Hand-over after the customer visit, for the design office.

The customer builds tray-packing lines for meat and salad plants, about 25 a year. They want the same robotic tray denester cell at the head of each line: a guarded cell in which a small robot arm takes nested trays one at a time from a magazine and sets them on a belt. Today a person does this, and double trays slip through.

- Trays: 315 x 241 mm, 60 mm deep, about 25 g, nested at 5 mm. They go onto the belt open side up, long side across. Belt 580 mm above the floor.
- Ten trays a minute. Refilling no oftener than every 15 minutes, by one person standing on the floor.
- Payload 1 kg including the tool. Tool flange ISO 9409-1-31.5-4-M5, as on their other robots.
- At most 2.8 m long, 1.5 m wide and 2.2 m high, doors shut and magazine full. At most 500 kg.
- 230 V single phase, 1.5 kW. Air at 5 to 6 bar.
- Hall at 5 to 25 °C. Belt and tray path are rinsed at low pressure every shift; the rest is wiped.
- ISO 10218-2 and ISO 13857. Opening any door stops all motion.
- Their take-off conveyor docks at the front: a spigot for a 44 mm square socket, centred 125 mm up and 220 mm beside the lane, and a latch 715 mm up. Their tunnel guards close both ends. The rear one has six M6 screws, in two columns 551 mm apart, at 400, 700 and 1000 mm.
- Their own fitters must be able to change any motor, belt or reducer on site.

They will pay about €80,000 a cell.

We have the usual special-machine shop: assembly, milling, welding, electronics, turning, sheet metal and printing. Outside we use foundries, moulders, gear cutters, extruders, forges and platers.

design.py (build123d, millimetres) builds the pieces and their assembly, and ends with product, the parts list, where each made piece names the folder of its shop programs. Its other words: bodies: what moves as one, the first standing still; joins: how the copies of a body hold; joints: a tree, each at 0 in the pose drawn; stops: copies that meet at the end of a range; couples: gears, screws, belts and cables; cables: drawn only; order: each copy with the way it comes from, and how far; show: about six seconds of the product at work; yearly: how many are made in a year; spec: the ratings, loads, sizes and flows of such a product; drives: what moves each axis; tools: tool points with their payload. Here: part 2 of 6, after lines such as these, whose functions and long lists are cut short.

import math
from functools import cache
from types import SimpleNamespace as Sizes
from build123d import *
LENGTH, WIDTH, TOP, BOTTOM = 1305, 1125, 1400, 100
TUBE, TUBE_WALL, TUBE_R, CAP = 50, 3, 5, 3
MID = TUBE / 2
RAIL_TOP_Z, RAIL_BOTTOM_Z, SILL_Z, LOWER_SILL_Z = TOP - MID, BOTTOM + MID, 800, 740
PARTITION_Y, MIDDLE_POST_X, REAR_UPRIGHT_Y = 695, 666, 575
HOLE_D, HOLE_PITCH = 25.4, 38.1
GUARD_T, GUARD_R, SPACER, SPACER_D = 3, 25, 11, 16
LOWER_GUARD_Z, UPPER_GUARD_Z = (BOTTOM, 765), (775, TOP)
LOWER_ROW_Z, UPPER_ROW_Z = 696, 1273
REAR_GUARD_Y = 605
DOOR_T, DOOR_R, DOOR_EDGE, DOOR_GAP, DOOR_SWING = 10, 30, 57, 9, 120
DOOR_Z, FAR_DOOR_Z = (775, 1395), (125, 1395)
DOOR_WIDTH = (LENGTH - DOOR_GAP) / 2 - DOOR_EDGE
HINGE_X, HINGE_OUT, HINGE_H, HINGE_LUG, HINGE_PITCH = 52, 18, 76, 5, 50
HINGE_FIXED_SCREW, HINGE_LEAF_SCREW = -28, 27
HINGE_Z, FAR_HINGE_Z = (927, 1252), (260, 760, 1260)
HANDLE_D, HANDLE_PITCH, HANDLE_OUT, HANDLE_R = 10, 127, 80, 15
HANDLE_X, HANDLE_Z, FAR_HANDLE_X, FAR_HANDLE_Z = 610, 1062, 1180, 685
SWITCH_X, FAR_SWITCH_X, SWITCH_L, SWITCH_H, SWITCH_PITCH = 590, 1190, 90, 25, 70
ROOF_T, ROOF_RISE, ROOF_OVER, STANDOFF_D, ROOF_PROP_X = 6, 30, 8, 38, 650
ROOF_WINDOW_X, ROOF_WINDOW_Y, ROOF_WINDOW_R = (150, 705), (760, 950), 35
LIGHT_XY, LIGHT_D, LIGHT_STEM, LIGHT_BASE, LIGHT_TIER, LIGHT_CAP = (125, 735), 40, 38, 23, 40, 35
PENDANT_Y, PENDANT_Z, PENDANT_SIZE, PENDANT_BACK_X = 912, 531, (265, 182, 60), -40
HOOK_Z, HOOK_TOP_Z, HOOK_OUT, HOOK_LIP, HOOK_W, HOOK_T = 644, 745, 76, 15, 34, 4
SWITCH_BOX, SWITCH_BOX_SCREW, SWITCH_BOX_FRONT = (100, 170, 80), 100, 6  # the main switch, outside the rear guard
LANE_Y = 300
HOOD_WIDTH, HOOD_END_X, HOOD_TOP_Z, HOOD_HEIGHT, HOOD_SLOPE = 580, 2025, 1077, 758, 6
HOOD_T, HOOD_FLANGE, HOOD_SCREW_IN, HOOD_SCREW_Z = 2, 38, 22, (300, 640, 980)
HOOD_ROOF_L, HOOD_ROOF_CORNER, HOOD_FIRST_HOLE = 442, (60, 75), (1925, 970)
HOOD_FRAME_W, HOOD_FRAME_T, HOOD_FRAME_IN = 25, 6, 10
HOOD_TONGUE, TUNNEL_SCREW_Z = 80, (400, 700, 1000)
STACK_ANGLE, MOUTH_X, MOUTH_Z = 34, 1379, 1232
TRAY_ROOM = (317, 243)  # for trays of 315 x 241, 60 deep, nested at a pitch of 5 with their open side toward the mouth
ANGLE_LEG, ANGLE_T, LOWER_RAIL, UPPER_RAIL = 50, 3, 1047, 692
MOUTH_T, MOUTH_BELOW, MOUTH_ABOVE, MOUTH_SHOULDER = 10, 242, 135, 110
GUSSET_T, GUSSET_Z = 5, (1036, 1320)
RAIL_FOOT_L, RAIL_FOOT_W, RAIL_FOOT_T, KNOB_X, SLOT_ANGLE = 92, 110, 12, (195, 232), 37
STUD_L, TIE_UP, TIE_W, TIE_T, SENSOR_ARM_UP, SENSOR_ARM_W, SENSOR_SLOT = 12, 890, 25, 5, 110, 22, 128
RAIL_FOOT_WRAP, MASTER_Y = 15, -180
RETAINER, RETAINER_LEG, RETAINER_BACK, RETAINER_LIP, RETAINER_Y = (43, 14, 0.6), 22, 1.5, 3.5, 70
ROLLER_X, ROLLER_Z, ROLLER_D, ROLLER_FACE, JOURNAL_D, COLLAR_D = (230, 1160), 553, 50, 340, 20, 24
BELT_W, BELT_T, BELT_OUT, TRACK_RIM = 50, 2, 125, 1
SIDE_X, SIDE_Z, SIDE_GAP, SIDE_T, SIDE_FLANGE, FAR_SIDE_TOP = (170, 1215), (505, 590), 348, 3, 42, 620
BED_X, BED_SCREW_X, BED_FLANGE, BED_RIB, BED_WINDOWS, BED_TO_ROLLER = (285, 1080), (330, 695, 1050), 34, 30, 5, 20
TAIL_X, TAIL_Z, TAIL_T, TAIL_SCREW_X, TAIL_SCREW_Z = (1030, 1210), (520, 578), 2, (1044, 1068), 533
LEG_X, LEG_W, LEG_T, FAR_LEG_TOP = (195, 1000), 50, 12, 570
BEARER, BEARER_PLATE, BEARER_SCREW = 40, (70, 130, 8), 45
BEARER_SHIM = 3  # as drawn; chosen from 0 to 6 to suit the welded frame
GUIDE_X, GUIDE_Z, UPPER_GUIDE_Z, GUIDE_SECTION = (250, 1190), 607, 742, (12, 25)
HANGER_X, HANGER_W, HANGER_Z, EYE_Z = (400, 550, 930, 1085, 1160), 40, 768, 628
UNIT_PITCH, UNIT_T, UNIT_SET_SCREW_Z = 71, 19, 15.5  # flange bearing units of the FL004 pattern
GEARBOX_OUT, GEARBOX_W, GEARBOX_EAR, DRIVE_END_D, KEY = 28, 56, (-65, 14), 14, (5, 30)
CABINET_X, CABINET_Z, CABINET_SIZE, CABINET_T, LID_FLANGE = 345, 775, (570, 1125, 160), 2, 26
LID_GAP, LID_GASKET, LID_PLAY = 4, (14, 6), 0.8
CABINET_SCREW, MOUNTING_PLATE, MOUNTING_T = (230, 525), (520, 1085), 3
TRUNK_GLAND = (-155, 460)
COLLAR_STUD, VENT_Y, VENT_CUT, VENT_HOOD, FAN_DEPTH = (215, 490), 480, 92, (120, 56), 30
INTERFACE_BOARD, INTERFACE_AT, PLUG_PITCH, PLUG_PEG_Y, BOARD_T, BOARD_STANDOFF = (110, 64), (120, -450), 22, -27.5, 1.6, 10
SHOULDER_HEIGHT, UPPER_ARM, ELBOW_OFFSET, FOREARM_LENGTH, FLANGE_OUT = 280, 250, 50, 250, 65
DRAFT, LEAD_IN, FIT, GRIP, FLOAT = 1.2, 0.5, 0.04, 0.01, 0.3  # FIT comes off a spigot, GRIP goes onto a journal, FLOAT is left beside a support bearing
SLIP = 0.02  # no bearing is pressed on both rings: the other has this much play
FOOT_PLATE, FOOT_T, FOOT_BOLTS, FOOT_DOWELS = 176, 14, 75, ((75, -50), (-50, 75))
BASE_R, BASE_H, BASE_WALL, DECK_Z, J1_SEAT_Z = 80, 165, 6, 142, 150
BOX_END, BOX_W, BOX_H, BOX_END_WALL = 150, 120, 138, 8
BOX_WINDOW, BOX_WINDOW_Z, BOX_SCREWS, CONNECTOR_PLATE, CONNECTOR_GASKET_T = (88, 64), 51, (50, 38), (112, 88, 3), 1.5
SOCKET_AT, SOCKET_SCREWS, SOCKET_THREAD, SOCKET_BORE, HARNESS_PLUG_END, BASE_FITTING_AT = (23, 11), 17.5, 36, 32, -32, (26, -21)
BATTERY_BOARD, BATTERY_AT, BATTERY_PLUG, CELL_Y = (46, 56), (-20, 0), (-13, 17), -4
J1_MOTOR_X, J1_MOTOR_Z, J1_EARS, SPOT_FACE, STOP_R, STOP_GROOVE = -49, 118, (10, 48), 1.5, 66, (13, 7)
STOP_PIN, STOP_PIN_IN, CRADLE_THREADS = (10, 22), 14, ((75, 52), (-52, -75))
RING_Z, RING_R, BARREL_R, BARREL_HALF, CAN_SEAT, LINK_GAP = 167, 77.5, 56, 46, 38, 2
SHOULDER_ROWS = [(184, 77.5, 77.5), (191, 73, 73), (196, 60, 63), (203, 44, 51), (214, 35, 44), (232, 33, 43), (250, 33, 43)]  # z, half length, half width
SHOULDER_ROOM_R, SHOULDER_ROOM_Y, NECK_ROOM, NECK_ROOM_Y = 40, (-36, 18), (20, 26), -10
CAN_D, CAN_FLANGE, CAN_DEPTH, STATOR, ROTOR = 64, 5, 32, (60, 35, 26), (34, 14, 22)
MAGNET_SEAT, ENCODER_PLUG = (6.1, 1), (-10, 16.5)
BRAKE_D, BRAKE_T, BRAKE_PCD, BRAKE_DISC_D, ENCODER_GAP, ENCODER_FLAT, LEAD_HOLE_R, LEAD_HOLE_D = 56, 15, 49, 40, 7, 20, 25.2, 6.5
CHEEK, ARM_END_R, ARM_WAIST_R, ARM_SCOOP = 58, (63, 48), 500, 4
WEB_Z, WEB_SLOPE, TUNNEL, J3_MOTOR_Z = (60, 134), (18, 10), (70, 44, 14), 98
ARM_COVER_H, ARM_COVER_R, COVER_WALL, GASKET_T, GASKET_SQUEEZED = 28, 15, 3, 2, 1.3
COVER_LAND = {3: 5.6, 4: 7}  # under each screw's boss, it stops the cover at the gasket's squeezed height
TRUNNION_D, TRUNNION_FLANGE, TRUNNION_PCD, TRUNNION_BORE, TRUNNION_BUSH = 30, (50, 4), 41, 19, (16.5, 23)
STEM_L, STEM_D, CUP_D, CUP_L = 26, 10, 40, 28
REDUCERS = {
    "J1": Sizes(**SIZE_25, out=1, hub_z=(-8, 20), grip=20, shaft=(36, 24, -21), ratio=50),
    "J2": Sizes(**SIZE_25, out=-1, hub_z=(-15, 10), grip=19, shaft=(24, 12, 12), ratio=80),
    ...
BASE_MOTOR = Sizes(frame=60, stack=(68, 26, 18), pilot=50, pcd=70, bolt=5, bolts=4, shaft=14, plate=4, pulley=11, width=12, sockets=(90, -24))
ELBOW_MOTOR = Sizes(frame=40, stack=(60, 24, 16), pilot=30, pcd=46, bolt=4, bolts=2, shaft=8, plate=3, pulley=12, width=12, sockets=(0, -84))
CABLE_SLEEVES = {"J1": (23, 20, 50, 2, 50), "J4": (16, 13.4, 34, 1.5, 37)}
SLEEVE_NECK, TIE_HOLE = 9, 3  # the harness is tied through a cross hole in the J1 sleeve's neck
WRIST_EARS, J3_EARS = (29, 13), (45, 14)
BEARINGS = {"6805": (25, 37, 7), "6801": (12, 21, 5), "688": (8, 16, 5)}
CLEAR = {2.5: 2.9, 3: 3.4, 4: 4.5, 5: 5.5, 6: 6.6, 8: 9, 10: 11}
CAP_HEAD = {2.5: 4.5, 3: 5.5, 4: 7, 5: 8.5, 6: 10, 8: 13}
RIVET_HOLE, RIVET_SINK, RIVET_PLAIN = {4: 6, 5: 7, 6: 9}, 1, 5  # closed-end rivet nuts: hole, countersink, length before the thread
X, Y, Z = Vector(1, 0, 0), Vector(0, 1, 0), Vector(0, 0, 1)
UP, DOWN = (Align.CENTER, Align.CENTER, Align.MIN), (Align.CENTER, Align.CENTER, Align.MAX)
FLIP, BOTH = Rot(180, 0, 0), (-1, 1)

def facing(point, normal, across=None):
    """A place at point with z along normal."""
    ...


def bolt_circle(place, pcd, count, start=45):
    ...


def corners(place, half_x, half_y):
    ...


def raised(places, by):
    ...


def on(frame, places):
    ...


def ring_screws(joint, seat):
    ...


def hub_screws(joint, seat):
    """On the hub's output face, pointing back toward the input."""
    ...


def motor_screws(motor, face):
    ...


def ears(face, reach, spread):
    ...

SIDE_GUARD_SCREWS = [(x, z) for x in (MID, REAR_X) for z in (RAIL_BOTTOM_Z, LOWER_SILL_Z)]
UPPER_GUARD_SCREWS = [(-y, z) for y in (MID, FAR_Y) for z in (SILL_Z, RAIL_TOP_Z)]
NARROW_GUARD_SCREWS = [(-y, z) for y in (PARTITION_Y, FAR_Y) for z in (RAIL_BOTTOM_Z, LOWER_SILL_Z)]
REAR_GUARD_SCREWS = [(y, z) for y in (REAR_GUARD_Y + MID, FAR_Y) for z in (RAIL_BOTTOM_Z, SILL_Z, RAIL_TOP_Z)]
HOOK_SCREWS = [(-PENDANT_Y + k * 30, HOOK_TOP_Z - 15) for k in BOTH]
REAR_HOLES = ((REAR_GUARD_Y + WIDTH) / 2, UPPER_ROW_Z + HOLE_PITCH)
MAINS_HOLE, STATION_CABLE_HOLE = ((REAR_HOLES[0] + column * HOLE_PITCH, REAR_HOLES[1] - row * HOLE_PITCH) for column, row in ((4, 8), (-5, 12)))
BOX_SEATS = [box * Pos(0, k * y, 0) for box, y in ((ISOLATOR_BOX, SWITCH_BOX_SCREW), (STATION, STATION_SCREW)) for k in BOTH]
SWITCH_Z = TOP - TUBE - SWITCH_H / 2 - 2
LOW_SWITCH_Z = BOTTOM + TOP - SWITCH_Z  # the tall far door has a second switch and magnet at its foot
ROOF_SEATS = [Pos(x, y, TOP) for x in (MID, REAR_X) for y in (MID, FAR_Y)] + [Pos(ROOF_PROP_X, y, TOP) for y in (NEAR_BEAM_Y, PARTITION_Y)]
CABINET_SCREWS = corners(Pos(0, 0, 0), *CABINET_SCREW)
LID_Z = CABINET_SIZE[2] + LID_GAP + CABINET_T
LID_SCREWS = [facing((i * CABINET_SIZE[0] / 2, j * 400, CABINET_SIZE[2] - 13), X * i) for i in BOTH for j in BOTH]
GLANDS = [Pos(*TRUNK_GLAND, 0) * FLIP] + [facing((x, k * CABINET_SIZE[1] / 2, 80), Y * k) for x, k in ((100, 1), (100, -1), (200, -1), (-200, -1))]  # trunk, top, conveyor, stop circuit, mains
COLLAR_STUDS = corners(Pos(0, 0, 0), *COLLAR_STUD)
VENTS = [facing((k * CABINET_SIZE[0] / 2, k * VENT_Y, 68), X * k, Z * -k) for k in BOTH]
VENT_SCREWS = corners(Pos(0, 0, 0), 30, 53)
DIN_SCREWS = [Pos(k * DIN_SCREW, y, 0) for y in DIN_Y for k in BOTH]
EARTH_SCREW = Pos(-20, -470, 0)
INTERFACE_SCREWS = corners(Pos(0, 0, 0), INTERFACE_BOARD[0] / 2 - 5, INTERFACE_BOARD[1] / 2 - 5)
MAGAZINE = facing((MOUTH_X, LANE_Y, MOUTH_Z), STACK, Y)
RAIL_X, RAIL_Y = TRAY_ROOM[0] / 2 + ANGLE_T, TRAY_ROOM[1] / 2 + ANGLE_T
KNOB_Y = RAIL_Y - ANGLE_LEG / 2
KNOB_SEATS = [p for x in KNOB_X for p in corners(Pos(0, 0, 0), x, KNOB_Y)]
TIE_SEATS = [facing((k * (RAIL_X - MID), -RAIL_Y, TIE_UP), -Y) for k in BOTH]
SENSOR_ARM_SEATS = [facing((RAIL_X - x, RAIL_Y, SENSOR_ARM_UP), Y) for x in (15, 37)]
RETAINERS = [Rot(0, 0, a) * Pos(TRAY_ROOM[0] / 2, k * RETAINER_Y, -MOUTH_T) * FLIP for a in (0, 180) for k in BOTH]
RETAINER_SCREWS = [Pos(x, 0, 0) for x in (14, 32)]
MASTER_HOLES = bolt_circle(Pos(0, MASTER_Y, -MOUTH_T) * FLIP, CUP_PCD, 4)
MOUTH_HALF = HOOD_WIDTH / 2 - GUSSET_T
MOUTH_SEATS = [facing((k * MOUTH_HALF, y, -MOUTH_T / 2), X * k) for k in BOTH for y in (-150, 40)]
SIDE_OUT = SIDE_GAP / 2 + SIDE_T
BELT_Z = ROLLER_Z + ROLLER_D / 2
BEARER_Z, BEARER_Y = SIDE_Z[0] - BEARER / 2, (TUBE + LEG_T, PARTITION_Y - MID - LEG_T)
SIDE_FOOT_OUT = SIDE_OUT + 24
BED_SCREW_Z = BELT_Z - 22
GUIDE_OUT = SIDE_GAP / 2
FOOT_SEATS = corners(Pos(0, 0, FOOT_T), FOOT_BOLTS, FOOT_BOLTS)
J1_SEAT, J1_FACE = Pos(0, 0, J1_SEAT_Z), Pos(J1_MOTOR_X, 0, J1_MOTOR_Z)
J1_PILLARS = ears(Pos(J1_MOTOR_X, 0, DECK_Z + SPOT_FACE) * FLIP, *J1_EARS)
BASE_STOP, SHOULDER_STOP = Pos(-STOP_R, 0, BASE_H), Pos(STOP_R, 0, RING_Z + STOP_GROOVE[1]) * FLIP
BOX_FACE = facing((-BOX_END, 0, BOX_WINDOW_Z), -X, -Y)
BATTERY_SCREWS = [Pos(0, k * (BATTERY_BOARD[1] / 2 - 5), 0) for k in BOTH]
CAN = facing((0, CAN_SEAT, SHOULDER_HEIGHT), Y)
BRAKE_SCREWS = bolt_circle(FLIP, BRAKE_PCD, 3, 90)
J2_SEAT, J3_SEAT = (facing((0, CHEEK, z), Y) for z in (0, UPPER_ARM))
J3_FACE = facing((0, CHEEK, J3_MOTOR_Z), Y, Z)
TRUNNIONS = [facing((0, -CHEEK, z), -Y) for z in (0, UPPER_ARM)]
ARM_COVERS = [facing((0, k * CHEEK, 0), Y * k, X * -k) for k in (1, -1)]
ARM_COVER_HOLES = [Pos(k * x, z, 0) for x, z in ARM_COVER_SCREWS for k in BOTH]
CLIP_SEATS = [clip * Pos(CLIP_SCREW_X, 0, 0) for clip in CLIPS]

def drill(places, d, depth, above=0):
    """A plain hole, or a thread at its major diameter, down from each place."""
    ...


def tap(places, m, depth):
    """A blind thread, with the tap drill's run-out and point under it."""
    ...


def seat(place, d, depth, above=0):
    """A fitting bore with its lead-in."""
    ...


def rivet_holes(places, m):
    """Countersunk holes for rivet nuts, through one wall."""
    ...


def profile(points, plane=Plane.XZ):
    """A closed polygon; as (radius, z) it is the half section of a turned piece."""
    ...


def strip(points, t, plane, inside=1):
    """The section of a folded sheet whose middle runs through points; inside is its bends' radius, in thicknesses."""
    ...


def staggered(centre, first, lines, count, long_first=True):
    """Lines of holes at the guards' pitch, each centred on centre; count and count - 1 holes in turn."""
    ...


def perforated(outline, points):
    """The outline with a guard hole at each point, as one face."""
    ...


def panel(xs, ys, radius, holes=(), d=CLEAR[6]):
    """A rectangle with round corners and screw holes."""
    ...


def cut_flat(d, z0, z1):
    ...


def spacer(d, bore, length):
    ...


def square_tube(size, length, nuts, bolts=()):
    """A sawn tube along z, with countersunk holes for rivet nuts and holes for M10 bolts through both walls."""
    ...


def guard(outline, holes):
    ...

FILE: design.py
def make_side_guard():
    return guard(panel((0, LENGTH), LOWER_GUARD_Z, GUARD_R, SIDE_GUARD_SCREWS), staggered(LENGTH / 2, LOWER_ROW_Z, 14, 32))


def make_upper_guard():
    return guard(panel((-WIDTH, 0), UPPER_GUARD_Z, GUARD_R, UPPER_GUARD_SCREWS), staggered(-WIDTH / 2, UPPER_ROW_Z, 12, 27, long_first=False))


def make_narrow_guard():
    xs = (-WIDTH, MID - PARTITION_Y)
    with BuildSketch() as outline:
        add(panel(xs, LOWER_GUARD_Z, GUARD_R, NARROW_GUARD_SCREWS))
        with Locations(*HOOK_SCREWS):
            Circle(CLEAR[5] / 2, mode=Mode.SUBTRACT)
    return guard(outline.sketch, staggered(sum(xs) / 2, LOWER_ROW_Z, 14, 9, long_first=False))


def make_rear_guard():
    with BuildSketch() as outline:
        add(panel((REAR_GUARD_Y, WIDTH), (BOTTOM, TOP), GUARD_R, REAR_GUARD_SCREWS))
        with Locations(*((MAINS_HOLE[0], MAINS_HOLE[1] + k * SWITCH_BOX_SCREW) for k in BOTH)):
            Circle(CLEAR[5] / 2, mode=Mode.SUBTRACT)
    return guard(outline.sketch, staggered(*REAR_HOLES, 30, 11))


def make_guard_spacer():
    """Welded to the back of its guard, or of the cabinet."""
    return spacer(SPACER_D, CLEAR[6], SPACER)


def door(width, zs, hinge_zs, handle, switch_x, switch_zs):
    """Drawn as seen from outside, with the hinges on the left; z = 0 is its middle plane."""
    hinge_holes = [(HINGE_X + HINGE_LEAF_SCREW, z + k * HINGE_PITCH / 2) for z in hinge_zs for k in BOTH]
    with BuildPart() as part:
        extrude(panel((DOOR_EDGE, DOOR_EDGE + width), zs, DOOR_R, hinge_holes), amount=DOOR_T / 2, both=True)
        drill([Pos(handle[0], handle[1] + k * HANDLE_PITCH / 2, DOOR_T / 2) for k in BOTH], CLEAR[5], DOOR_T)
        drill([Pos(switch_x + k * SWITCH_PITCH / 2, z, DOOR_T / 2) for z in switch_zs for k in BOTH], CLEAR[4], DOOR_T)
    return part.part


def make_door_leaf():
    return door(DOOR_WIDTH, DOOR_Z, HINGE_Z, (HANDLE_X, HANDLE_Z), SWITCH_X, [SWITCH_Z])


def make_far_door():
    return door(LENGTH - 2 * DOOR_EDGE, FAR_DOOR_Z, FAR_HINGE_Z, (FAR_HANDLE_X, FAR_HANDLE_Z), FAR_SWITCH_X, [SWITCH_Z, LOW_SWITCH_Z])


def make_handle():
    half = HANDLE_PITCH / 2
    with BuildPart() as part:
        with BuildLine(Plane.YZ):
            FilletPolyline((-half, 0), (-half, HANDLE_OUT), (half, HANDLE_OUT), (half, 0), radius=HANDLE_R)
        with BuildSketch():
            with Locations((0, -half)):
                Circle(HANDLE_D / 2)
        sweep()
        tap([Pos(0, k * half, 0) * FLIP for k in BOTH], 5, 14)
    return part.part


def make_roof():
    with BuildPart() as part:
        extrude(panel((-ROOF_OVER, LENGTH + ROOF_OVER), (-ROOF_OVER, WIDTH + ROOF_OVER), DOOR_R, [(p.position.X, p.position.Y) for p in ROOF_SEATS], 8), amount=ROOF_T)
        extrude(panel(ROOF_WINDOW_X, ROOF_WINDOW_Y, ROOF_WINDOW_R), amount=ROOF_T, mode=Mode.SUBTRACT)
        drill([Pos(*LIGHT_XY, ROOF_T)], 21, ROOF_T)
    return part.part


def make_roof_standoff():
    return spacer(STANDOFF_D, CLEAR[6], ROOF_RISE)


def make_pendant_hook():
    """x along the guard, y up, z out from it; y = 0 is the tongue's top."""
    t, top, half = HOOK_T, HOOK_TOP_Z - HOOK_Z, HOOK_W / 2
    with BuildPart() as part:
        extrude(strip([(top, t / 2), (-t / 2, t / 2), (-t / 2, HOOK_OUT), (HOOK_LIP, HOOK_OUT)], t, Plane.YZ), amount=half, both=True)
        extrude(profile([(-half, 25), (half, 25), (45, top - 32), (45, top), (-45, top), (-45, top - 32)], Plane.XY), amount=t, dir=Z)
        drill([Pos(x + PENDANT_Y, z - HOOK_Z, t) for x, z in HOOK_SCREWS], CLEAR[5], t)
    return part.part


# ---------------------------------------------------------------- hood and magazine
def hood_wall(hand):
    """x from the rear posts, y up, z = 0 the outer face; hand is the way that the flange is folded."""
    t, run, slope = HOOD_T, HOOD_END_X - LENGTH, math.tan(math.radians(HOOD_SLOPE))
    kink = HOOD_ROOF_L * math.cos(math.radians(HOOD_SLOPE))
    top, bottom, straight = HOOD_TOP_Z - kink * slope, HOOD_TOP_Z - HOOD_HEIGHT - (run - 12) * slope, 12
    outline = profile([(straight, bottom), (run, HOOD_TOP_Z - HOOD_HEIGHT), (run, HOOD_TOP_Z), (run - kink, top), (straight, top)], Plane.XY)
    holes = [(x, z) for z, x in staggered(HOOD_FIRST_HOLE[1] - 6.5 * HOLE_PITCH, HOOD_FIRST_HOLE[0] - LENGTH, 16, 14)]
    with BuildPart() as part:
        extrude(perforated(outline, holes), amount=t, dir=Z * hand)
        extrude(strip([(straight, hand * t / 2), (t / 2, hand * t / 2), (t / 2, hand * HOOD_FLANGE)], t, Plane.XZ.offset(-bottom)), amount=top - bottom, dir=Y)
        drill([facing((t, z, hand * HOOD_SCREW_IN), X) for z in HOOD_SCREW_Z], CLEAR[6], t)
        if hand > 0:
            drill([Pos(p.position.X - LENGTH, p.position.Z, t) for p in BOX_SEATS[2:]], CLEAR[5], t)
    return part.part


def make_near_hood_wall():
    return hood_wall(-1)


def make_far_hood_wall():
    return hood_wall(1)


def make_hood_top():
    """The origin is the middle of its upper rear edge. Its tongue reaches under the mouth plate's edge."""
    half, (along, across) = HOOD_WIDTH / 2 - HOOD_T, HOOD_ROOF_CORNER
    side = [(0, half), (along - HOOD_ROOF_L, half), (-HOOD_ROOF_L, half - across), (-HOOD_ROOF_L - HOOD_TONGUE, half - across)]
    outline = profile(side + [(x, -y) for x, y in reversed(side)], Plane.XY)
    with BuildPart() as part:
        extrude(perforated(outline, [(x, y) for y, x in staggered(0, -72, 10, 13)]), amount=HOOD_T, dir=-Z)
    return part.part


def make_hood_frame():
    """Welded into the hood's open end, it holds the two walls square; the line's tunnel guard is screwed to its six M6 threads."""
    half, zs, w = HOOD_WIDTH / 2 - HOOD_T, (HOOD_TOP_Z - HOOD_HEIGHT, HOOD_TOP_Z - 2 * HOOD_T), HOOD_FRAME_W
    with BuildPart() as part:
        with BuildSketch():
            add(panel((-half, half), zs, 3))
            add(panel((w - half, half - w), (zs[0] + w, zs[1] - w), 15), mode=Mode.SUBTRACT)
        extrude(amount=-HOOD_FRAME_T)
        drill([Pos(k * (half - w / 2), z, 0) for k in BOTH for z in TUNNEL_SCREW_Z], 6, HOOD_FRAME_T)
    return part.part


def make_gusset():
    """x from the rear posts, y up; its slanted edge stands 3 proud of the mouth plate's rear face. Both are welded on last, screwed to the mouth plate as their jig."""
    reach = lambda z: MOUTH_X - LENGTH + (MOUTH_Z - z) * math.tan(math.radians(STACK_ANGLE))
    holes = [(MAGAZINE * p).position for p in MOUTH_SEATS[:2]]
    with BuildPart() as part:
        extrude(profile([(0, GUSSET_Z[0]), *((reach(z) + 4, z) for z in GUSSET_Z), (0, GUSSET_Z[1])], Plane.XY), amount=GUSSET_T, dir=Z)
        drill([Pos(p.X - LENGTH, p.Z, GUSSET_T) for p in holes], CLEAR[5], GUSSET_T)
    return part.part


def make_mouth_plate():
    neck = LANE_Y - TUBE - 4
    half = [(MOUTH_HALF, -MOUTH_BELOW), (MOUTH_HALF, MOUTH_SHOULDER), (neck, MOUTH_SHOULDER), (neck, MOUTH_ABOVE)]
    with BuildPart() as part:
        with BuildSketch() as sketch:
            add(profile(half + [(-x, y) for x, y in reversed(half)], Plane.XY))
            fillet(sketch.vertices(), 5)
            RectangleRounded(*TRAY_ROOM, 5, mode=Mode.SUBTRACT)
        extrude(amount=-MOUTH_T)
        drill(KNOB_SEATS, 8, MOUTH_T)
        drill([r * p for r in RETAINERS for p in RETAINER_SCREWS], 4, MOUTH_T)
        tap(MOUTH_SEATS, 5, 13)
        for place in MASTER_HOLES:
            seat(place, STEM_D, MOUTH_T)
    return part.part


def magazine_rail(length):
    a, t = ANGLE_LEG, ANGLE_T
    with BuildPart() as part:
        extrude(profile([(0, 0), (a, 0), (a, t), (t, t), (t, a), (0, a)], Plane.XY), amount=length, dir=Z)
    return part.part


def make_lower_rail():
    return magazine_rail(LOWER_RAIL)


def make_upper_rail():
    return magazine_rail(UPPER_RAIL)


def rail_foot(side):
    """Its heel lies downhill and takes the rail's moment; its slanted slots move the rail along the tray's diagonal. It is welded to both legs of its rail."""
    top, end = side * KNOB_Y + ANGLE_LEG / 2 - 2, RAIL_X + RAIL_FOOT_L
    heel, under = top - RAIL_FOOT_W, RAIL_X - ANGLE_LEG + 4
    over = RAIL_Y + RAIL_FOOT_WRAP
    upper = [(RAIL_X, heel), (RAIL_X, RAIL_Y), (under, RAIL_Y), (under, over), (end - 30, over)]
    lower = [(under, heel), (under, -RAIL_Y), (RAIL_X, -RAIL_Y), (RAIL_X, top)]
    with BuildPart() as part:
        with BuildSketch() as sketch:
            add(profile([(end, top), (end, heel), *(upper if side > 0 else lower)], Plane.XY))
            fillet([v for v in sketch.vertices() if v.X > end - 1 or v.Y < heel + 1 or v.Y > over - 1], 8)
            with Locations(*((x, side * KNOB_Y) for x in KNOB_X)):
                SlotCenterToCenter(16, CLEAR[8] + 1, rotation=side * SLOT_ANGLE, mode=Mode.SUBTRACT)
        extrude(amount=RAIL_FOOT_T / 2, both=True)
    return part.part


def make_lower_rail_foot():
    return rail_foot(-1)


def make_upper_rail_foot():
    return rail_foot(1)


def make_cross_tie():
    with BuildPart() as part:
        with BuildSketch():
            RectangleRounded(2 * RAIL_X, TIE_W, 3)
            with Locations(*((p.position.X - k * 12, 0) for k, p in zip(BOTH, TIE_SEATS))):
                SlotCenterToCenter(40, CLEAR[5], mode=Mode.SUBTRACT)
        extrude(amount=TIE_T)
    return part.part


def make_sensor_arm():
    """Its long slot slides on the rail's two studs, so that the eye stays over the stack's middle."""
    outer = SENSOR_ARM_SEATS[0].position.X
    with BuildPart() as part:
        with BuildSketch():
            add(panel((-14, RAIL_X), (-SENSOR_ARM_W / 2, SENSOR_ARM_W / 2), 3))
            with Locations((outer - SENSOR_SLOT / 2, 0)):
                SlotCenterToCenter(SENSOR_SLOT, CLEAR[5], mode=Mode.SUBTRACT)
        extrude(amount=-TIE_T)
        drill([Pos(0, 0, 0)], 12, TIE_T)
    return part.part


def make_retainer():
    """A spring finger of 4.6 N/mm. The lowest rim lies 2.5 deep on its 45 degree nose, and pushes it aside at 19 N; a full stack leans on it with 7 N.
    The nose is shorter than the trays' pitch, so it has sprung back before the next rim comes."""
    (length, width, t), x = RETAINER, RETAINER_BACK
    with BuildPart() as part:
        extrude(strip([(length, t / 2), (x, t / 2), (x, RETAINER_LEG), (-RETAINER_LIP, RETAINER_LEG + x + RETAINER_LIP)], t, Plane.XZ, inside=4), amount=width / 2, both=True)
        with BuildSketch():
            with Locations(*RETAINER_SCREWS):
                SlotCenterToCenter(4, CLEAR[4])
        extrude(amount=t, mode=Mode.SUBTRACT)
    return part.part


# ---------------------------------------------------------------- conveyor
def leg(top):
    with BuildPart() as part:
        Box(LEG_W, LEG_T, top - BOTTOM, align=UP)
        drill([facing((0, LEG_T / 2, BEARER_Z - BOTTOM + k * BEARER_SCREW), Y) for k in BOTH], 8, LEG_T)
    return part.part


def make_near_leg():
    return leg(LOWER_SILL_Z + MID - 10)


def make_far_leg():
    return leg(FAR_LEG_TOP)


def make_bearer():
    start = BEARER_Y[0] + BEARER_PLATE[2]
    seats = [facing((0, -BEARER / 2, LANE_Y + k * SIDE_FOOT_OUT - start), -Y) for k in BOTH]
    return square_tube(BEARER, BEARER_Y[1] - BEARER_SHIM - BEARER_PLATE[2] - start, {6: seats})


def make_bearer_plate():
    """Its slots set the belt's height."""
    with BuildPart() as part:
        with BuildSketch():
            RectangleRounded(*BEARER_PLATE[:2], 6)
            with Locations(*((0, k * BEARER_SCREW) for k in BOTH)):
                SlotCenterToCenter(14, CLEAR[8], rotation=90, mode=Mode.SUBTRACT)
        extrude(amount=BEARER_PLATE[2])
    return part.part


def make_bearer_shim():
    half = BEARER_PLATE[1] / 2
    with BuildPart() as part:
        extrude(panel((-LEG_W / 2, LEG_W / 2), (-half, half), 6, [(0, k * BEARER_SCREW) for k in BOTH], CLEAR[8]), amount=BEARER_SHIM)
    return part.part


def conveyor_side(hand, top):
    """x along the belt, y up, z = 0 the outer face; hand is the way that the foot is folded."""
    t = SIDE_T
    through = lambda points: [Pos(x, z, t) for x, z in points]
    with BuildPart() as part:
        extrude(strip([(top, -hand * t / 2), (SIDE_Z[0] + t / 2, -hand * t / 2), (SIDE_Z[0] + t / 2, hand * SIDE_FLANGE)], t, Plane.YZ.offset(SIDE_X[0])), amount=SIDE_X[1] - SIDE_X[0], dir=X)
        drill([facing((x, SIDE_Z[0] + t, hand * (SIDE_FOOT_OUT - SIDE_OUT)), Y) for x in LEG_X], CLEAR[6], t)
        drill(through([(x, BED_SCREW_Z) for x in BED_SCREW_X] + [(x, TAIL_SCREW_Z) for x in TAIL_SCREW_X]), CLEAR[6], 2 * t)
        drill(through([(ROLLER_X[1] + k * UNIT_PITCH / 2, ROLLER_Z) for k in BOTH]), CLEAR[8], 2 * t)
        drill(through([(ROLLER_X[1], ROLLER_Z)]), COLLAR_D + 4, 2 * t)
        with BuildSketch():  # the idler slides to tension the belt
            with Locations((ROLLER_X[0], ROLLER_Z)):
                SlotCenterToCenter(12, COLLAR_D + 4)
                with Locations(*((k * UNIT_PITCH / 2, 0) for k in BOTH)):
                    SlotCenterToCenter(12, CLEAR[8])
        extrude(amount=t, both=True, mode=Mode.SUBTRACT)
        if top > GUIDE_Z:
            drill(through([(x, GUIDE_Z) for x in HANGER_X]), CLEAR[5], 2 * t)
            drill(through([(ROLLER_X[1] + GEARBOX_EAR[0], ROLLER_Z + k * GEARBOX_EAR[1]) for k in BOTH]), CLEAR[6], 2 * t)
    return part.part


def make_near_side():
    return conveyor_side(1, SIDE_Z[1])


def make_far_side():
    return conveyor_side(-1, FAR_SIDE_TOP)


def make_slider_bed():
    t, half = SIDE_T, (SIDE_GAP - SIDE_T) / 2
    with BuildPart() as part:
        extrude(strip([(-half, -BED_FLANGE), (-half, -t / 2), (half, -t / 2), (half, -BED_FLANGE)], t, Plane.YZ.offset(ROLLER_X[0])), amount=ROLLER_X[1] - ROLLER_X[0], dir=X)
        with BuildSketch():  # two tongues close the nips to under 4
            add(panel((ROLLER_X[0] + BED_TO_ROLLER, ROLLER_X[1] - BED_TO_ROLLER), (10 - ROLLER_FACE / 2, ROLLER_FACE / 2 - 10), 3))
            with Locations((sum(BED_X) / 2, 0)):
                Rectangle(BED_X[1] - BED_X[0], 2 * SIDE_GAP)
        extrude(amount=2 * BED_FLANGE, both=True, mode=Mode.INTERSECT)
        step = (BED_X[1] - BED_X[0] - BED_RIB) / BED_WINDOWS
        with BuildSketch():  # open between the belts, for washing down
            with Locations((sum(BED_X) / 2, 0)):
                with GridLocations(step, 0, BED_WINDOWS, 1):
                    RectangleRounded(step - BED_RIB, 2 * BELT_OUT - BELT_W - 16, 10)
        extrude(amount=-t, mode=Mode.SUBTRACT)
        drill([facing((x, k * SIDE_GAP / 2, BED_SCREW_Z - BELT_Z), Y * k) for x in BED_SCREW_X for k in BOTH], CLEAR[6], t)
    return part.part


def make_tail_guard():
    """Under and behind the drive roller, where the belt runs onto it."""
    t, half, floor = TAIL_T, (SIDE_GAP - TAIL_T) / 2, TAIL_Z[0] + TAIL_T / 2
    with BuildPart() as part:
        extrude(strip([(TAIL_X[0], floor), (TAIL_X[1] - t / 2, floor), (TAIL_X[1] - t / 2, TAIL_Z[1])], t, Plane.XZ), amount=half - 1.5 * t, both=True)
        extrude(strip([(-half, TAIL_SCREW_Z + 9), (-half, floor), (half, floor), (half, TAIL_SCREW_Z + 9)], t, Plane.YZ.offset(TAIL_X[0])), amount=sum(TAIL_SCREW_X) - 2 * TAIL_X[0], dir=X)
        rivet_holes([facing((x, k * SIDE_GAP / 2, TAIL_SCREW_Z), Y * k) for x in TAIL_SCREW_X for k in BOTH], 6)
    return part.part


def roller_end(tail=0):
    """The half section from a belt's track outward; a tail carries the gearbox."""
    r, j, face, end = ROLLER_D / 2 + TRACK_RIM, JOURNAL_D / 2 - GRIP, ROLLER_FACE / 2, SIDE_OUT + UNIT_T + 2
    inner, outer = (BELT_OUT + k * (BELT_W / 2 + 1) for k in BOTH)
    points = [(r, inner), (ROLLER_D / 2, inner), (ROLLER_D / 2, outer), (r, outer), (r, face - 1), (r - 1, face), (COLLAR_D / 2, face), (COLLAR_D / 2, SIDE_OUT), (j, SIDE_OUT), (j, end - 1), (j - 1, end)]
    if tail:
        e = (DRIVE_END_D - FIT) / 2
        return points + [(e, end), (e, tail - 1), (e - 1, tail), (0, tail)]
    return points + [(0, end)]


def make_idler_roller():
    with BuildPart() as part:
        revolve(profile([(r, -z) for r, z in reversed(roller_end())] + roller_end()), Axis.Z)
    return part.part


def make_drive_roller():
    middle = SIDE_OUT + GEARBOX_OUT + GEARBOX_W / 2
    with BuildPart() as part:
        revolve(profile([(r, -z) for r, z in reversed(roller_end())] + roller_end(middle + GEARBOX_W / 2)), Axis.Z)
        with BuildSketch(Plane.YZ.offset(DRIVE_END_D / 2 - 3)):  # DIN 6885 keyway
            with Locations((0, middle)):
                SlotOverall(KEY[1], KEY[0] - 2 * GRIP, rotation=90)
        extrude(amount=KEY[0], mode=Mode.SUBTRACT)
    return part.part


def make_gearbox_spacer():
    return spacer(14, CLEAR[6], GEARBOX_OUT)


def make_tray_guide():
    with BuildPart() as part:
        with Locations((GUIDE_X[0], 0, 0)):
            Box(GUIDE_X[1] - GUIDE_X[0], *GUIDE_SECTION, align=(Align.MIN, Align.MIN, Align.CENTER))
        drill([facing((x, 0, 0), -Y) for x in HANGER_X], 5, GUIDE_SECTION[0])
    return part.part


def make_guide_hanger():
    """y from the door sill's inner face, z up from the floor."""
    t, out = SIDE_T, LANE_Y - GUIDE_OUT - TUBE
    with BuildPart() as part:
        extrude(strip([(t / 2, SILL_Z + 15), (t / 2, HANGER_Z), (out - t / 2, HANGER_Z), (out - t / 2, GUIDE_Z - 12)], t, Plane.YZ), amount=HANGER_W / 2, both=True)
        drill([facing((0, t, SILL_Z), Y)], CLEAR[6], t)
        drill([facing((0, out, z), Y) for z in (GUIDE_Z, UPPER_GUIDE_Z)], CLEAR[5], t)
        drill([facing((0, out, EYE_Z), Y)], 12, t)
    return part.part


# ---------------------------------------------------------------- cabinet
def folded_tray(width, height, depth, way):
    """A box folded from one sheet, with z = 0 its outer face; way is the side of its walls."""
    # Its four corner seams are welded shut, and are drawn open as they leave the brake
    t = CABINET_T
    u = lambda half: [(t / 2 - half, way * depth), (t / 2 - half, way * t / 2), (half - t / 2, way * t / 2), (half - t / 2, way * depth)]
    with BuildPart() as part:
        extrude(strip(u(width / 2), t, Plane.XZ), amount=height / 2 - 2 * t, both=True)
        extrude(strip(u(height / 2), t, Plane.YZ), amount=width / 2 - 2 * t, both=True)
    return part.part


def make_cabinet():
    with BuildPart() as part:
        add(folded_tray(*CABINET_SIZE, 1))
        drill(raised(CABINET_SCREWS, CABINET_T), CLEAR[6], CABINET_T)
        drill(GLANDS, 25.5, CABINET_T)
        with BuildSketch(*map(Plane, VENTS)):
            RectangleRounded(VENT_CUT, VENT_CUT, 2)
        extrude(amount=-CABINET_T, mode=Mode.SUBTRACT)
        drill([vent * p for vent in VENTS for p in VENT_SCREWS], CLEAR[4], CABINET_T)
        drill(LID_SCREWS, RIVET_HOLE[4], CABINET_T)
    return part.part


def make_cabinet_lid():
    t = CABINET_T
    with BuildPart() as part:
        add(folded_tray(*(size + 2 * (t + LID_PLAY) for size in CABINET_SIZE[:2]), LID_FLANGE + LID_GAP + t, -1))
        drill(on(Pos(0, 0, -LID_Z), raised(LID_SCREWS, t + LID_PLAY)), CLEAR[4], t)
    return part.part


def make_lid_gasket():
    """Stuck into the lid, right up to its flanges; the cabinet's rim presses it in by a third."""
    (w, h), (width, t) = (size + LID_PLAY for size in CABINET_SIZE[:2]), LID_GASKET
    with BuildPart() as part:
        with BuildSketch():
            Rectangle(w, h)
            Rectangle(w - 2 * width, h - 2 * width, mode=Mode.SUBTRACT)
        extrude(amount=-t)
    return part.part


def make_mounting_plate():
    w, h = MOUNTING_PLATE
    with BuildPart() as part:
        extrude(panel((-w / 2, w / 2), (-h / 2, h / 2), 6), amount=-MOUNTING_T)
        drill(COLLAR_STUDS, 7.5, MOUNTING_T)
        drill([Pos(*TRUNK_GLAND)], 60, MOUNTING_T)
        drill(DIN_SCREWS, CLEAR[4], MOUNTING_T)
        drill([EARTH_SCREW], CLEAR[5], MOUNTING_T)
        drill(on(Pos(*INTERFACE_AT), INTERFACE_SCREWS), 4.2, MOUNTING_T)
    return part.part


def bare_board(size, screws, pegs, peg_d):
    with BuildPart() as part:
        with BuildSketch():
            RectangleRounded(*size, 3)
        extrude(amount=BOARD_T)
        drill(raised(screws, BOARD_T), 3.2, BOARD_T)
        drill([Pos(x, y, BOARD_T) for x, y in pegs], peg_d, BOARD_T)
    return part.part


def make_interface_board():
    pegs = [(PLUG_PITCH * k, PLUG_PEG_Y) for k in (-1.5, -0.5, 0.5)] + [(PLUG_PITCH * 1.5 + k * 3.85, PLUG_PEG_Y) for k in BOTH]  # Micro-Fit 3.0 headers
    return bare_board(INTERFACE_BOARD, INTERFACE_SCREWS, pegs, 3)


# ---------------------------------------------------------------- arm: base and shoulder
@cache
def base_skin():
    """The base as it leaves the sand, from 3 under its foot to 3 over its top."""
    lean, stock = math.tan(math.radians(DRAFT)), 3
    with BuildPart() as part:
        with Locations((0, 0, -stock)):
            Cone(BASE_R + stock * lean, BASE_R - (BASE_H + stock) * lean, BASE_H + 2 * stock, align=UP)
        with BuildPart() as box:
            with BuildSketch(Plane.XY.offset(-stock)):
                Rectangle(BOX_END + 5, BOX_W, align=(Align.MAX, Align.CENTER))
            extrude(amount=BOX_H + stock, taper=DRAFT)
            fillet(box.edges().group_by(Axis.Z)[-1].filter_by(Axis.X), 6)
        fillet(part.edges(Select.NEW).filter_by_position(Axis.Z, 0, BASE_H), 4)
        with BuildSketch(Plane.XY.offset(-stock)):
            RectangleRounded(FOOT_PLATE, FOOT_PLATE, 14)
        extrude(amount=FOOT_T + stock, taper=DRAFT)
        fillet(part.edges(Select.NEW).group_by(Axis.Z)[-1], 3)
    return part.part


@cache
def base_room():
    lean, below = math.tan(math.radians(DRAFT)), 3
    with BuildPart() as part:
        with Locations((0, 0, -below)):
            Cone(BASE_R - BASE_WALL + 1, BASE_R - BASE_WALL + 1 - (DECK_Z + below) * lean, DECK_Z + below, align=UP)
        with BuildPart() as box:
            with BuildSketch(Plane.XY.offset(-below)):
                add(panel((BOX_END_WALL - BOX_END, 0), (BASE_WALL - BOX_W / 2, BOX_W / 2 - BASE_WALL), 6))
            extrude(amount=BOX_H - BASE_WALL + below, taper=DRAFT / 2)
            fillet(box.edges().group_by(Axis.Z)[-1], 3)
        fillet(part.edges().group_by(Axis.Z)[-1], 3)
    return part.part


def stop_pin_hole(place):
    drill([place], STOP_PIN[0] - 2 * GRIP, STOP_PIN_IN)
    drill([place], STOP_PIN[0] - 0.2, STOP_PIN_IN + 0.5)


def make_base():
    """Its foot is bedded on flange sealant. Two M8 threads hold it in the cradle that lifts the arm onto its dowels."""
    r = REDUCERS["J1"]
    with BuildPart() as part:
        add(base_skin())
        add(base_room(), mode=Mode.SUBTRACT)
        with Locations((-BOX_END, 0, 0)):
            Box(2 * FOOT_PLATE, 2 * FOOT_PLATE, BASE_H, align=(Align.MIN, Align.CENTER, Align.MIN), mode=Mode.INTERSECT)
        drill([Pos(0, 0, BASE_H)], r.d + 2, BASE_H - J1_SEAT_Z)
        seat(J1_SEAT, r.spigot, J1_SEAT_Z - DECK_Z + 1)
        drill(ring_screws("J1", J1_SEAT), r.bolt, J1_SEAT_Z - DECK_Z)
        stop_pin_hole(BASE_STOP)
        drill(J1_PILLARS, 13, 0, above=SPOT_FACE + 1)
        tap(J1_PILLARS, 5, 12)
        drill(FOOT_SEATS, CLEAR[8], FOOT_T)
        for p in FOOT_DOWELS:
            seat(Pos(*p) * FLIP, 6 + FIT, FOOT_T + 1)
        drill([Pos(*p) * FLIP for p in CRADLE_THREADS], 8, FOOT_T + 1)
        with BuildSketch(Plane(BOX_FACE)):
            RectangleRounded(*BOX_WINDOW, 9)
        extrude(amount=-BOX_END_WALL - 3, mode=Mode.SUBTRACT)
        drill(corners(BOX_FACE, *BOX_SCREWS), 4, BOX_END_WALL + 2)
    return part.part


def connector_outline():
    w, h, _ = CONNECTOR_PLATE
    return panel((-w / 2, w / 2), (-h / 2, h / 2), 6, corners(Pos(0, 0, 0), *BOX_SCREWS), CLEAR[4])

def make_connector_plate():
    t = CONNECTOR_PLATE[2]
    with BuildPart() as part:
        extrude(connector_outline(), amount=-t)
        drill([Pos(*SOCKET_AT)], SOCKET_THREAD + 0.5, t)
        drill(corners(Pos(*SOCKET_AT), SOCKET_SCREWS, SOCKET_SCREWS), 3, t)
        drill([Pos(*BASE_FITTING_AT)], 12.2, t)
        drill(on(Pos(*BATTERY_AT), BATTERY_SCREWS), 4.2, t)
    return part.part


def make_connector_gasket():
    with BuildPart() as part:
        with BuildSketch():
            add(connector_outline())
            RectangleRounded(*BOX_WINDOW, 9, mode=Mode.SUBTRACT)
        extrude(amount=CONNECTOR_GASKET_T)
    return part.part


def make_battery_board():
    return bare_board(BATTERY_BOARD, BATTERY_SCREWS, [(k * 8.5, CELL_Y) for k in BOTH], 3.2)  # pegs of the CR123A holder


def motor_plate(motor, reach, spread, bolt, slots):
    """A plate on the motor's face, with two ears whose slots tension the belt; slots is their angle."""
    half, ear = motor.frame / 2, bolt + 2
    with BuildPart() as part:
        with BuildSketch() as sketch:
            Rectangle(2 * half, 2 * half)
            with Locations((reach, 0)):
                Rectangle(2 * ear + 2 * (slots == 0), 2 * (spread + ear))
            if reach - ear > half:
                Rectangle(reach, 2 * min(half, spread + ear), align=(Align.MIN, Align.CENTER))
            fillet([v for v in sketch.vertices() if abs(v.X) > half - 0.1 and abs(v.Y) > min(half, spread) - 0.1 and (v.X < 0 or v.X > reach) or abs(v.Y) > half + 5], 3)
            Circle(motor.pilot / 2 + 0.15, mode=Mode.SUBTRACT)
            with Locations(*motor_screws(motor, Pos(0, 0, 0))):
                Circle(CLEAR[motor.bolt] / 2, mode=Mode.SUBTRACT)
            with Locations(*ears(Pos(0, 0, 0), reach, spread)):
                SlotCenterToCenter(3, CLEAR[bolt], rotation=slots, mode=Mode.SUBTRACT)
        extrude(amount=motor.plate)
    return part.part


def make_j1_motor_plate():
    return motor_plate(BASE_MOTOR, *J1_EARS, 5, 0)


def make_j1_pillar():
    return spacer(12, CLEAR[5], DECK_Z + SPOT_FACE - J1_MOTOR_Z - BASE_MOTOR.plate)


@cache
def shoulder_skin():
    """The shoulder as it leaves the sand, with stock under its ring and on the barrel's ends."""
    stock = 5
    with BuildPart() as part:
        for z, half_x, half_y in [(RING_Z - stock, RING_R, RING_R), (RING_Z + 6, RING_R, RING_R), *SHOULDER_ROWS]:
            with BuildSketch(Plane.XY.offset(z) * Rot(0, 0, 90)):
                Ellipse(half_y + 0.01, half_x)
        loft()
        with BuildSketch(Plane.XY.offset(SHOULDER_HEIGHT)):
            with BuildLine():
                half = BARREL_HALF + stock
                FilletPolyline((BARREL_R - 2.5, -half), (BARREL_R + 0.3, 0), (BARREL_R - 2.5, half), radius=200)
                Polyline((BARREL_R - 2.5, half), (0, half), (0, -half), (BARREL_R - 2.5, -half))
            make_face()
        revolve(axis=Axis((0, 0, SHOULDER_HEIGHT), Y))
    return part.part


@cache
def shoulder_room():
    """The barrel's hollow, and the leads' way down through the neck."""
    with BuildPart() as part:
        with Locations(facing((0, SHOULDER_ROOM_Y[0], SHOULDER_HEIGHT), Y)):
            Cylinder(SHOULDER_ROOM_R, SHOULDER_ROOM_Y[1] - SHOULDER_ROOM_Y[0], align=UP)
        fillet(part.edges().filter_by(GeomType.CIRCLE), 4)
        for z, y, half_y in ((RING_Z - 30, 0, NECK_ROOM[0] + 1), (RING_Z + 15, 0, NECK_ROOM[0] + 1), (215, NECK_ROOM_Y / 2 - 2, NECK_ROOM[1] - 2), (SHOULDER_HEIGHT - 25, NECK_ROOM_Y + 1, NECK_ROOM[1] - 2)):
            with BuildSketch(Plane((0, y, z)) * Rot(0, 0, 90)):
                Ellipse(half_y, NECK_ROOM[0])
        loft(ruled=True)
    return part.part


def support_seat(place, wall):
    """The seat of a 6805 bearing, with a lip that bears on its outer ring only."""
    _, outside, width = BEARINGS["6805"]
    seat(place, outside - GRIP, width)
    drill([place], outside - 4, wall)


def sleeve_seat(joint, place):
    """The recess in which a cable sleeve's flange is clamped against the reducer's hub."""
    _, _, flange, t, _ = CABLE_SLEEVES[joint]
    drill([place * Pos(0, 0, REDUCERS[joint].hub_z[1]) * FLIP], flange + 0.2, t)


def cable_sleeve(joint, neck=0):
    """z = 0 is the hub's output face."""
    tube, bore, flange, t, length = CABLE_SLEEVES[joint]
    c, top = LEAD_IN, t + neck
    collar = [(tube / 2 + 1, t), (tube / 2 + 1, top)] if neck else []
    with BuildPart() as part:
        revolve(profile([(bore / 2, t - length), (tube / 2 - c, t - length), (tube / 2, t + c - length), (tube / 2, 0), (flange / 2, 0), (flange / 2, t), *collar, (bore / 2 + 1, top), (bore / 2, top - 1)]), Axis.Z)
        if neck:
            drill([facing((tube, 0, t + neck / 2), X)], TIE_HOLE, 2 * tube)
    return part.part


def make_j1_cable_sleeve():
    return cable_sleeve("J1", SLEEVE_NECK)


def make_j4_cable_sleeve():
    return cable_sleeve("J4")


def make_shoulder():
    j1, j2 = REDUCERS["J1"], REDUCERS["J2"]
    underside, ends = Pos(0, 0, RING_Z) * FLIP, [facing((0, k * BARREL_HALF, SHOULDER_HEIGHT), Y * k) for k in (1, -1)]
    with BuildPart() as part:
        add(shoulder_skin())
        add(shoulder_room(), mode=Mode.SUBTRACT)
        drill([underside], 2 * RING_R + 10, 0, above=10)
        drill(ends, 2 * BARREL_R + 4, 0, above=10)
        seat(underside, j1.hub, J1_SEAT_Z + j1.hub_z[1] - RING_Z)
        tap(hub_screws("J1", J1_SEAT), j1.hub_bolt, 11.5)
        sleeve_seat("J1", J1_SEAT)
        with BuildSketch(Plane.XY.offset(RING_Z)):  # the groove in which the J1 stop pins meet
            Circle(STOP_R + STOP_GROOVE[0] / 2)
            Circle(STOP_R - STOP_GROOVE[0] / 2, mode=Mode.SUBTRACT)
        extrude(amount=STOP_GROOVE[1], mode=Mode.SUBTRACT)
        stop_pin_hole(SHOULDER_STOP)
        seat(ends[0], j2.hub, BARREL_HALF - CAN_SEAT)
        drill([CAN], CAN_D + 0.5, CAN_SEAT - SHOULDER_ROOM_Y[1] + 1)
        tap(bolt_circle(CAN, j2.hub_pcd, j2.bolts, 30), j2.hub_bolt, 12.5)
        support_seat(ends[1], BARREL_HALF + SHOULDER_ROOM_Y[0] + 1)
    return part.part


def make_motor_can():
    """z = 0 is its flange's seat; the stator is bonded in its bore, the tail bearing sits in its floor."""
    j2, c = REDUCERS["J2"], LEAD_IN
    flange, bore, race = (j2.hub - FIT) / 2, STATOR[0] / 2, (BEARINGS["6801"][1] + SLIP) / 2
    step, floor = CAN_FLANGE - 2 - STATOR[2], 7 - CAN_DEPTH
    with BuildPart() as part:
        revolve(profile([(race - 1.5, -CAN_DEPTH), (CAN_D / 2 - c, -CAN_DEPTH), (CAN_D / 2, c - CAN_DEPTH), (CAN_D / 2, 0), (flange - c, 0), (flange, c), (flange, CAN_FLANGE), (bore + c, CAN_FLANGE), (bore, CAN_FLANGE - c),
                         (bore, step), (bore - 1.5, step), (bore - 1.5, floor), (race + c, floor), (race, floor - c), (race, floor - 5), (race - 1.5, floor - 5)]), Axis.Z)
        drill(bolt_circle(Pos(0, 0, CAN_FLANGE), j2.hub_pcd, j2.bolts, 30), CLEAR[j2.hub_bolt], CAN_FLANGE)
        drill(on(Pos(0, 0, -CAN_DEPTH), BRAKE_SCREWS), 3, 7)
        drill([Pos(0, LEAD_HOLE_R, floor)], LEAD_HOLE_D, 7)
    return part.part


def make_rotor_shaft():
    """From the encoder's magnet through brake, tail bearing and rotor into the wave generator; magnet, rotor and wave generator are bonded."""
    c, tail, floor = LEAD_IN, -CAN_DEPTH - BRAKE_T - 2, 7 - CAN_DEPTH
    journal, rotor, nose, end = (BEARINGS["6801"][0] + GRIP) / 2, (ROTOR[1] - FIT) / 2, (REDUCERS["J2"].shaft[1] - FIT) / 2, 26
    with BuildPart() as part:
        revolve(profile([(0, tail), (5.5 - c, tail), (5.5, tail + c), (5.5, floor - 5 - c), (journal, floor - 5), (journal, floor), (rotor - c, floor), (rotor, floor + c), (rotor, 1), (9, 1), (9, CAN_FLANGE + 0.5),
                         (nose, CAN_FLANGE + 0.5), (nose, end - c), (nose - c, end), (0, end)]), Axis.Z)
        drill([Pos(0, 0, tail) * FLIP], *MAGNET_SEAT)
        cut_flat(11, tail, -CAN_DEPTH)
        cut_flat(2 * nose, CAN_FLANGE + 3, end)
    return part.part


def make_encoder_board():
    with BuildPart() as part:
        Cylinder(BRAKE_D / 2 + 1, BOARD_T, align=UP)
        with Locations((0, ENCODER_FLAT, 0)):  # the stator's lead passes this flat
            Box(2 * BRAKE_D, BRAKE_D, BOARD_T, align=(Align.CENTER, Align.MIN, Align.MIN), mode=Mode.SUBTRACT)
        drill([Pos(p.position.X, p.position.Y, BOARD_T) for p in BRAKE_SCREWS], 3.2, BOARD_T)
    return part.part


def make_trunnion():
    """z = 0 is its flange's seat on the cheek; its journal slides in the bearing, and the leads pass through it."""
    c, bore, (flange, t) = LEAD_IN, TRUNNION_BORE / 2, TRUNNION_FLANGE
    spigot, journal, race = (TRUNNION_D - FIT) / 2, (BEARINGS["6805"][0] - SLIP) / 2, BARREL_HALF - CHEEK
    end = race - BEARINGS["6805"][2]
    with BuildPart() as part:
        revolve(profile([(bore, end), (journal - c, end), (journal, end + c), (journal, race + FLOAT), (14, race + FLOAT), (14, race + 2), (spigot, race + 3), (spigot, 0), (flange / 2, 0), (flange / 2, t - c), (flange / 2 - c, t),
                         (bore + c, t), (bore, t - c)]), Axis.Z)
        drill(bolt_circle(Pos(0, 0, t), TRUNNION_PCD, 4), CLEAR[4], t)
    return part.part


# ---------------------------------------------------------------- arm: upper arm and elbow
def upper_arm_outline(inset=0, plane=Plane.XY):
    """Two round ends and a waist; y runs from J2 to J3."""
    a, b = (r + ARM_WAIST_R for r in ARM_END_R)
    along = (a * a - b * b + UPPER_ARM**2) / (2 * UPPER_ARM)
    centre, low, high = Vector(math.sqrt(a * a - along * along), along), Vector(0, 0), Vector(0, UPPER_ARM)
    r0, r1 = (r - inset for r in ARM_END_R)
    p, q, waist = low + (centre - low) * r0 / a, high + (centre - high) * r1 / b, centre - Vector(ARM_WAIST_R + inset, 0)
    other = lambda v: Vector(-v.X, v.Y)
    with BuildSketch(plane) as sketch:
        with BuildLine():
            ThreePointArc(other(p), (0, -r0), p)
            ThreePointArc(p, waist, q)
            ThreePointArc(q, (0, UPPER_ARM + r1), other(q))
            ThreePointArc(other(q), other(waist), other(p))
        make_face()
    return sketch.sketch


def fork_gap(start, way, half, slope, plane):
    """The gap between two cheeks, from start along the link; it widens to both sides of the parting."""
    with BuildPart() as part:
        for side in BOTH:
            for across in (0, 70 * side):
                back, wide = start - way * abs(across) * math.tan(math.radians(slope)), half + abs(across) * math.tan(math.radians(DRAFT))
                with BuildSketch(plane.offset(across)):
                    with Locations((0, back + way * 150)):
                        RectangleRounded(2 * wide, 300, 4)
            loft()
    return part.part


@cache
def upper_arm_skin():
    """The upper arm as it leaves the sand, with stock on both cheeks."""
    with BuildPart() as part:
        loft([upper_arm_outline(inset, Plane.XZ.offset(y)) for y, inset in ((-CHEEK - 5, -0.7), (0, ARM_SCOOP), (CHEEK + 5, -0.7))])
        for start, way, slope in zip(WEB_Z, BOTH, WEB_SLOPE):
            add(fork_gap(start, way, BARREL_HALF + LINK_GAP, slope, Plane.YZ), mode=Mode.SUBTRACT)
    return part.part


def upper_arm_room(half=CHEEK + 10):
    with BuildPart() as part:
        with BuildSketch(Plane.XZ):
            with Locations((0, J3_MOTOR_Z)):
                RectangleRounded(*TUNNEL)
        extrude(amount=half, both=True)
    return part.part


def make_upper_arm():
    cheek = CHEEK - BARREL_HALF - 1
    with BuildPart() as part:
        add(upper_arm_skin())
        add(upper_arm_room(), mode=Mode.SUBTRACT)
        Box(4 * UPPER_ARM, 2 * CHEEK, 4 * UPPER_ARM, mode=Mode.INTERSECT)
        for joint, place in (("J2", J2_SEAT), ("J3", J3_SEAT)):
            seat(place, REDUCERS[joint].spigot, cheek)
            drill(ring_screws(joint, place), REDUCERS[joint].bolt, cheek)
        for place in TRUNNIONS:
            seat(place, TRUNNION_D, cheek)
            drill(bolt_circle(place, TRUNNION_PCD, 4), 4, cheek)
        drill(ears(J3_FACE, *J3_EARS) + [c * p for c in ARM_COVERS for p in ARM_COVER_HOLES], 4, cheek)
        tap(CLIP_SEATS, 4, 8)
    return part.part


def side_cover(outline, height, radius, holes, m):
    """A domed cover with a sunk boss for each screw."""
    with BuildPart() as room:
        extrude(outline(COVER_WALL), amount=height - COVER_WALL)
        fillet(room.edges().group_by(Axis.Z)[-1], radius - COVER_WALL)
        drill(raised(holes, height), CAP_HEAD[m] + 4, height)
    with BuildPart() as part:
        extrude(outline(), amount=height)
        fillet(part.edges().group_by(Axis.Z)[-1], radius)
        add(room.part, mode=Mode.SUBTRACT)
        with Locations(*holes):
            Cylinder(COVER_LAND[m] / 2, GASKET_SQUEEZED, align=DOWN)
        with Locations(*raised(holes, height)):
            CounterBoreHole(CLEAR[m] / 2, CAP_HEAD[m] / 2 + 0.4, height - cover_grip(height))
    return part.part


def cover_grip(height):
    return height - 12


def cover_gasket(outline, holes, m):
    """Closed-cell foam; it runs round each screw too."""
    with BuildSketch() as window:
        add(outline(COVER_WALL + 0.5))
        with Locations(*holes):
            Circle(CAP_HEAD[m] / 2 + 2, mode=Mode.SUBTRACT)
    with BuildPart() as part:
        with BuildSketch():
            add(outline())
            add(window.sketch, mode=Mode.SUBTRACT)
            with Locations(*holes):
                Circle(COVER_LAND[m] / 2, mode=Mode.SUBTRACT)
        extrude(amount=GASKET_T)
    return part.part


def make_upper_arm_cover():
    return side_cover(upper_arm_outline, ARM_COVER_H, ARM_COVER_R, ARM_COVER_HOLES, 4)


def make_upper_arm_gasket():
    return cover_gasket(upper_arm_outline, ARM_COVER_HOLES, 4)


def make_j3_motor_plate():
    return motor_plate(ELBOW_MOTOR, *J3_EARS, 4, 0)


def elbow_section(plane, half, bottom, top, r_bottom, r_top):
    with BuildSketch(plane) as sketch:
        with Locations((0, (bottom + top) / 2)):
            Rectangle(2 * half, top - bottom)
        low, high = sketch.vertices().group_by(Axis.Y)
        fillet(low, r_bottom)
        fillet(high, r_top)
    return sketch.sketch
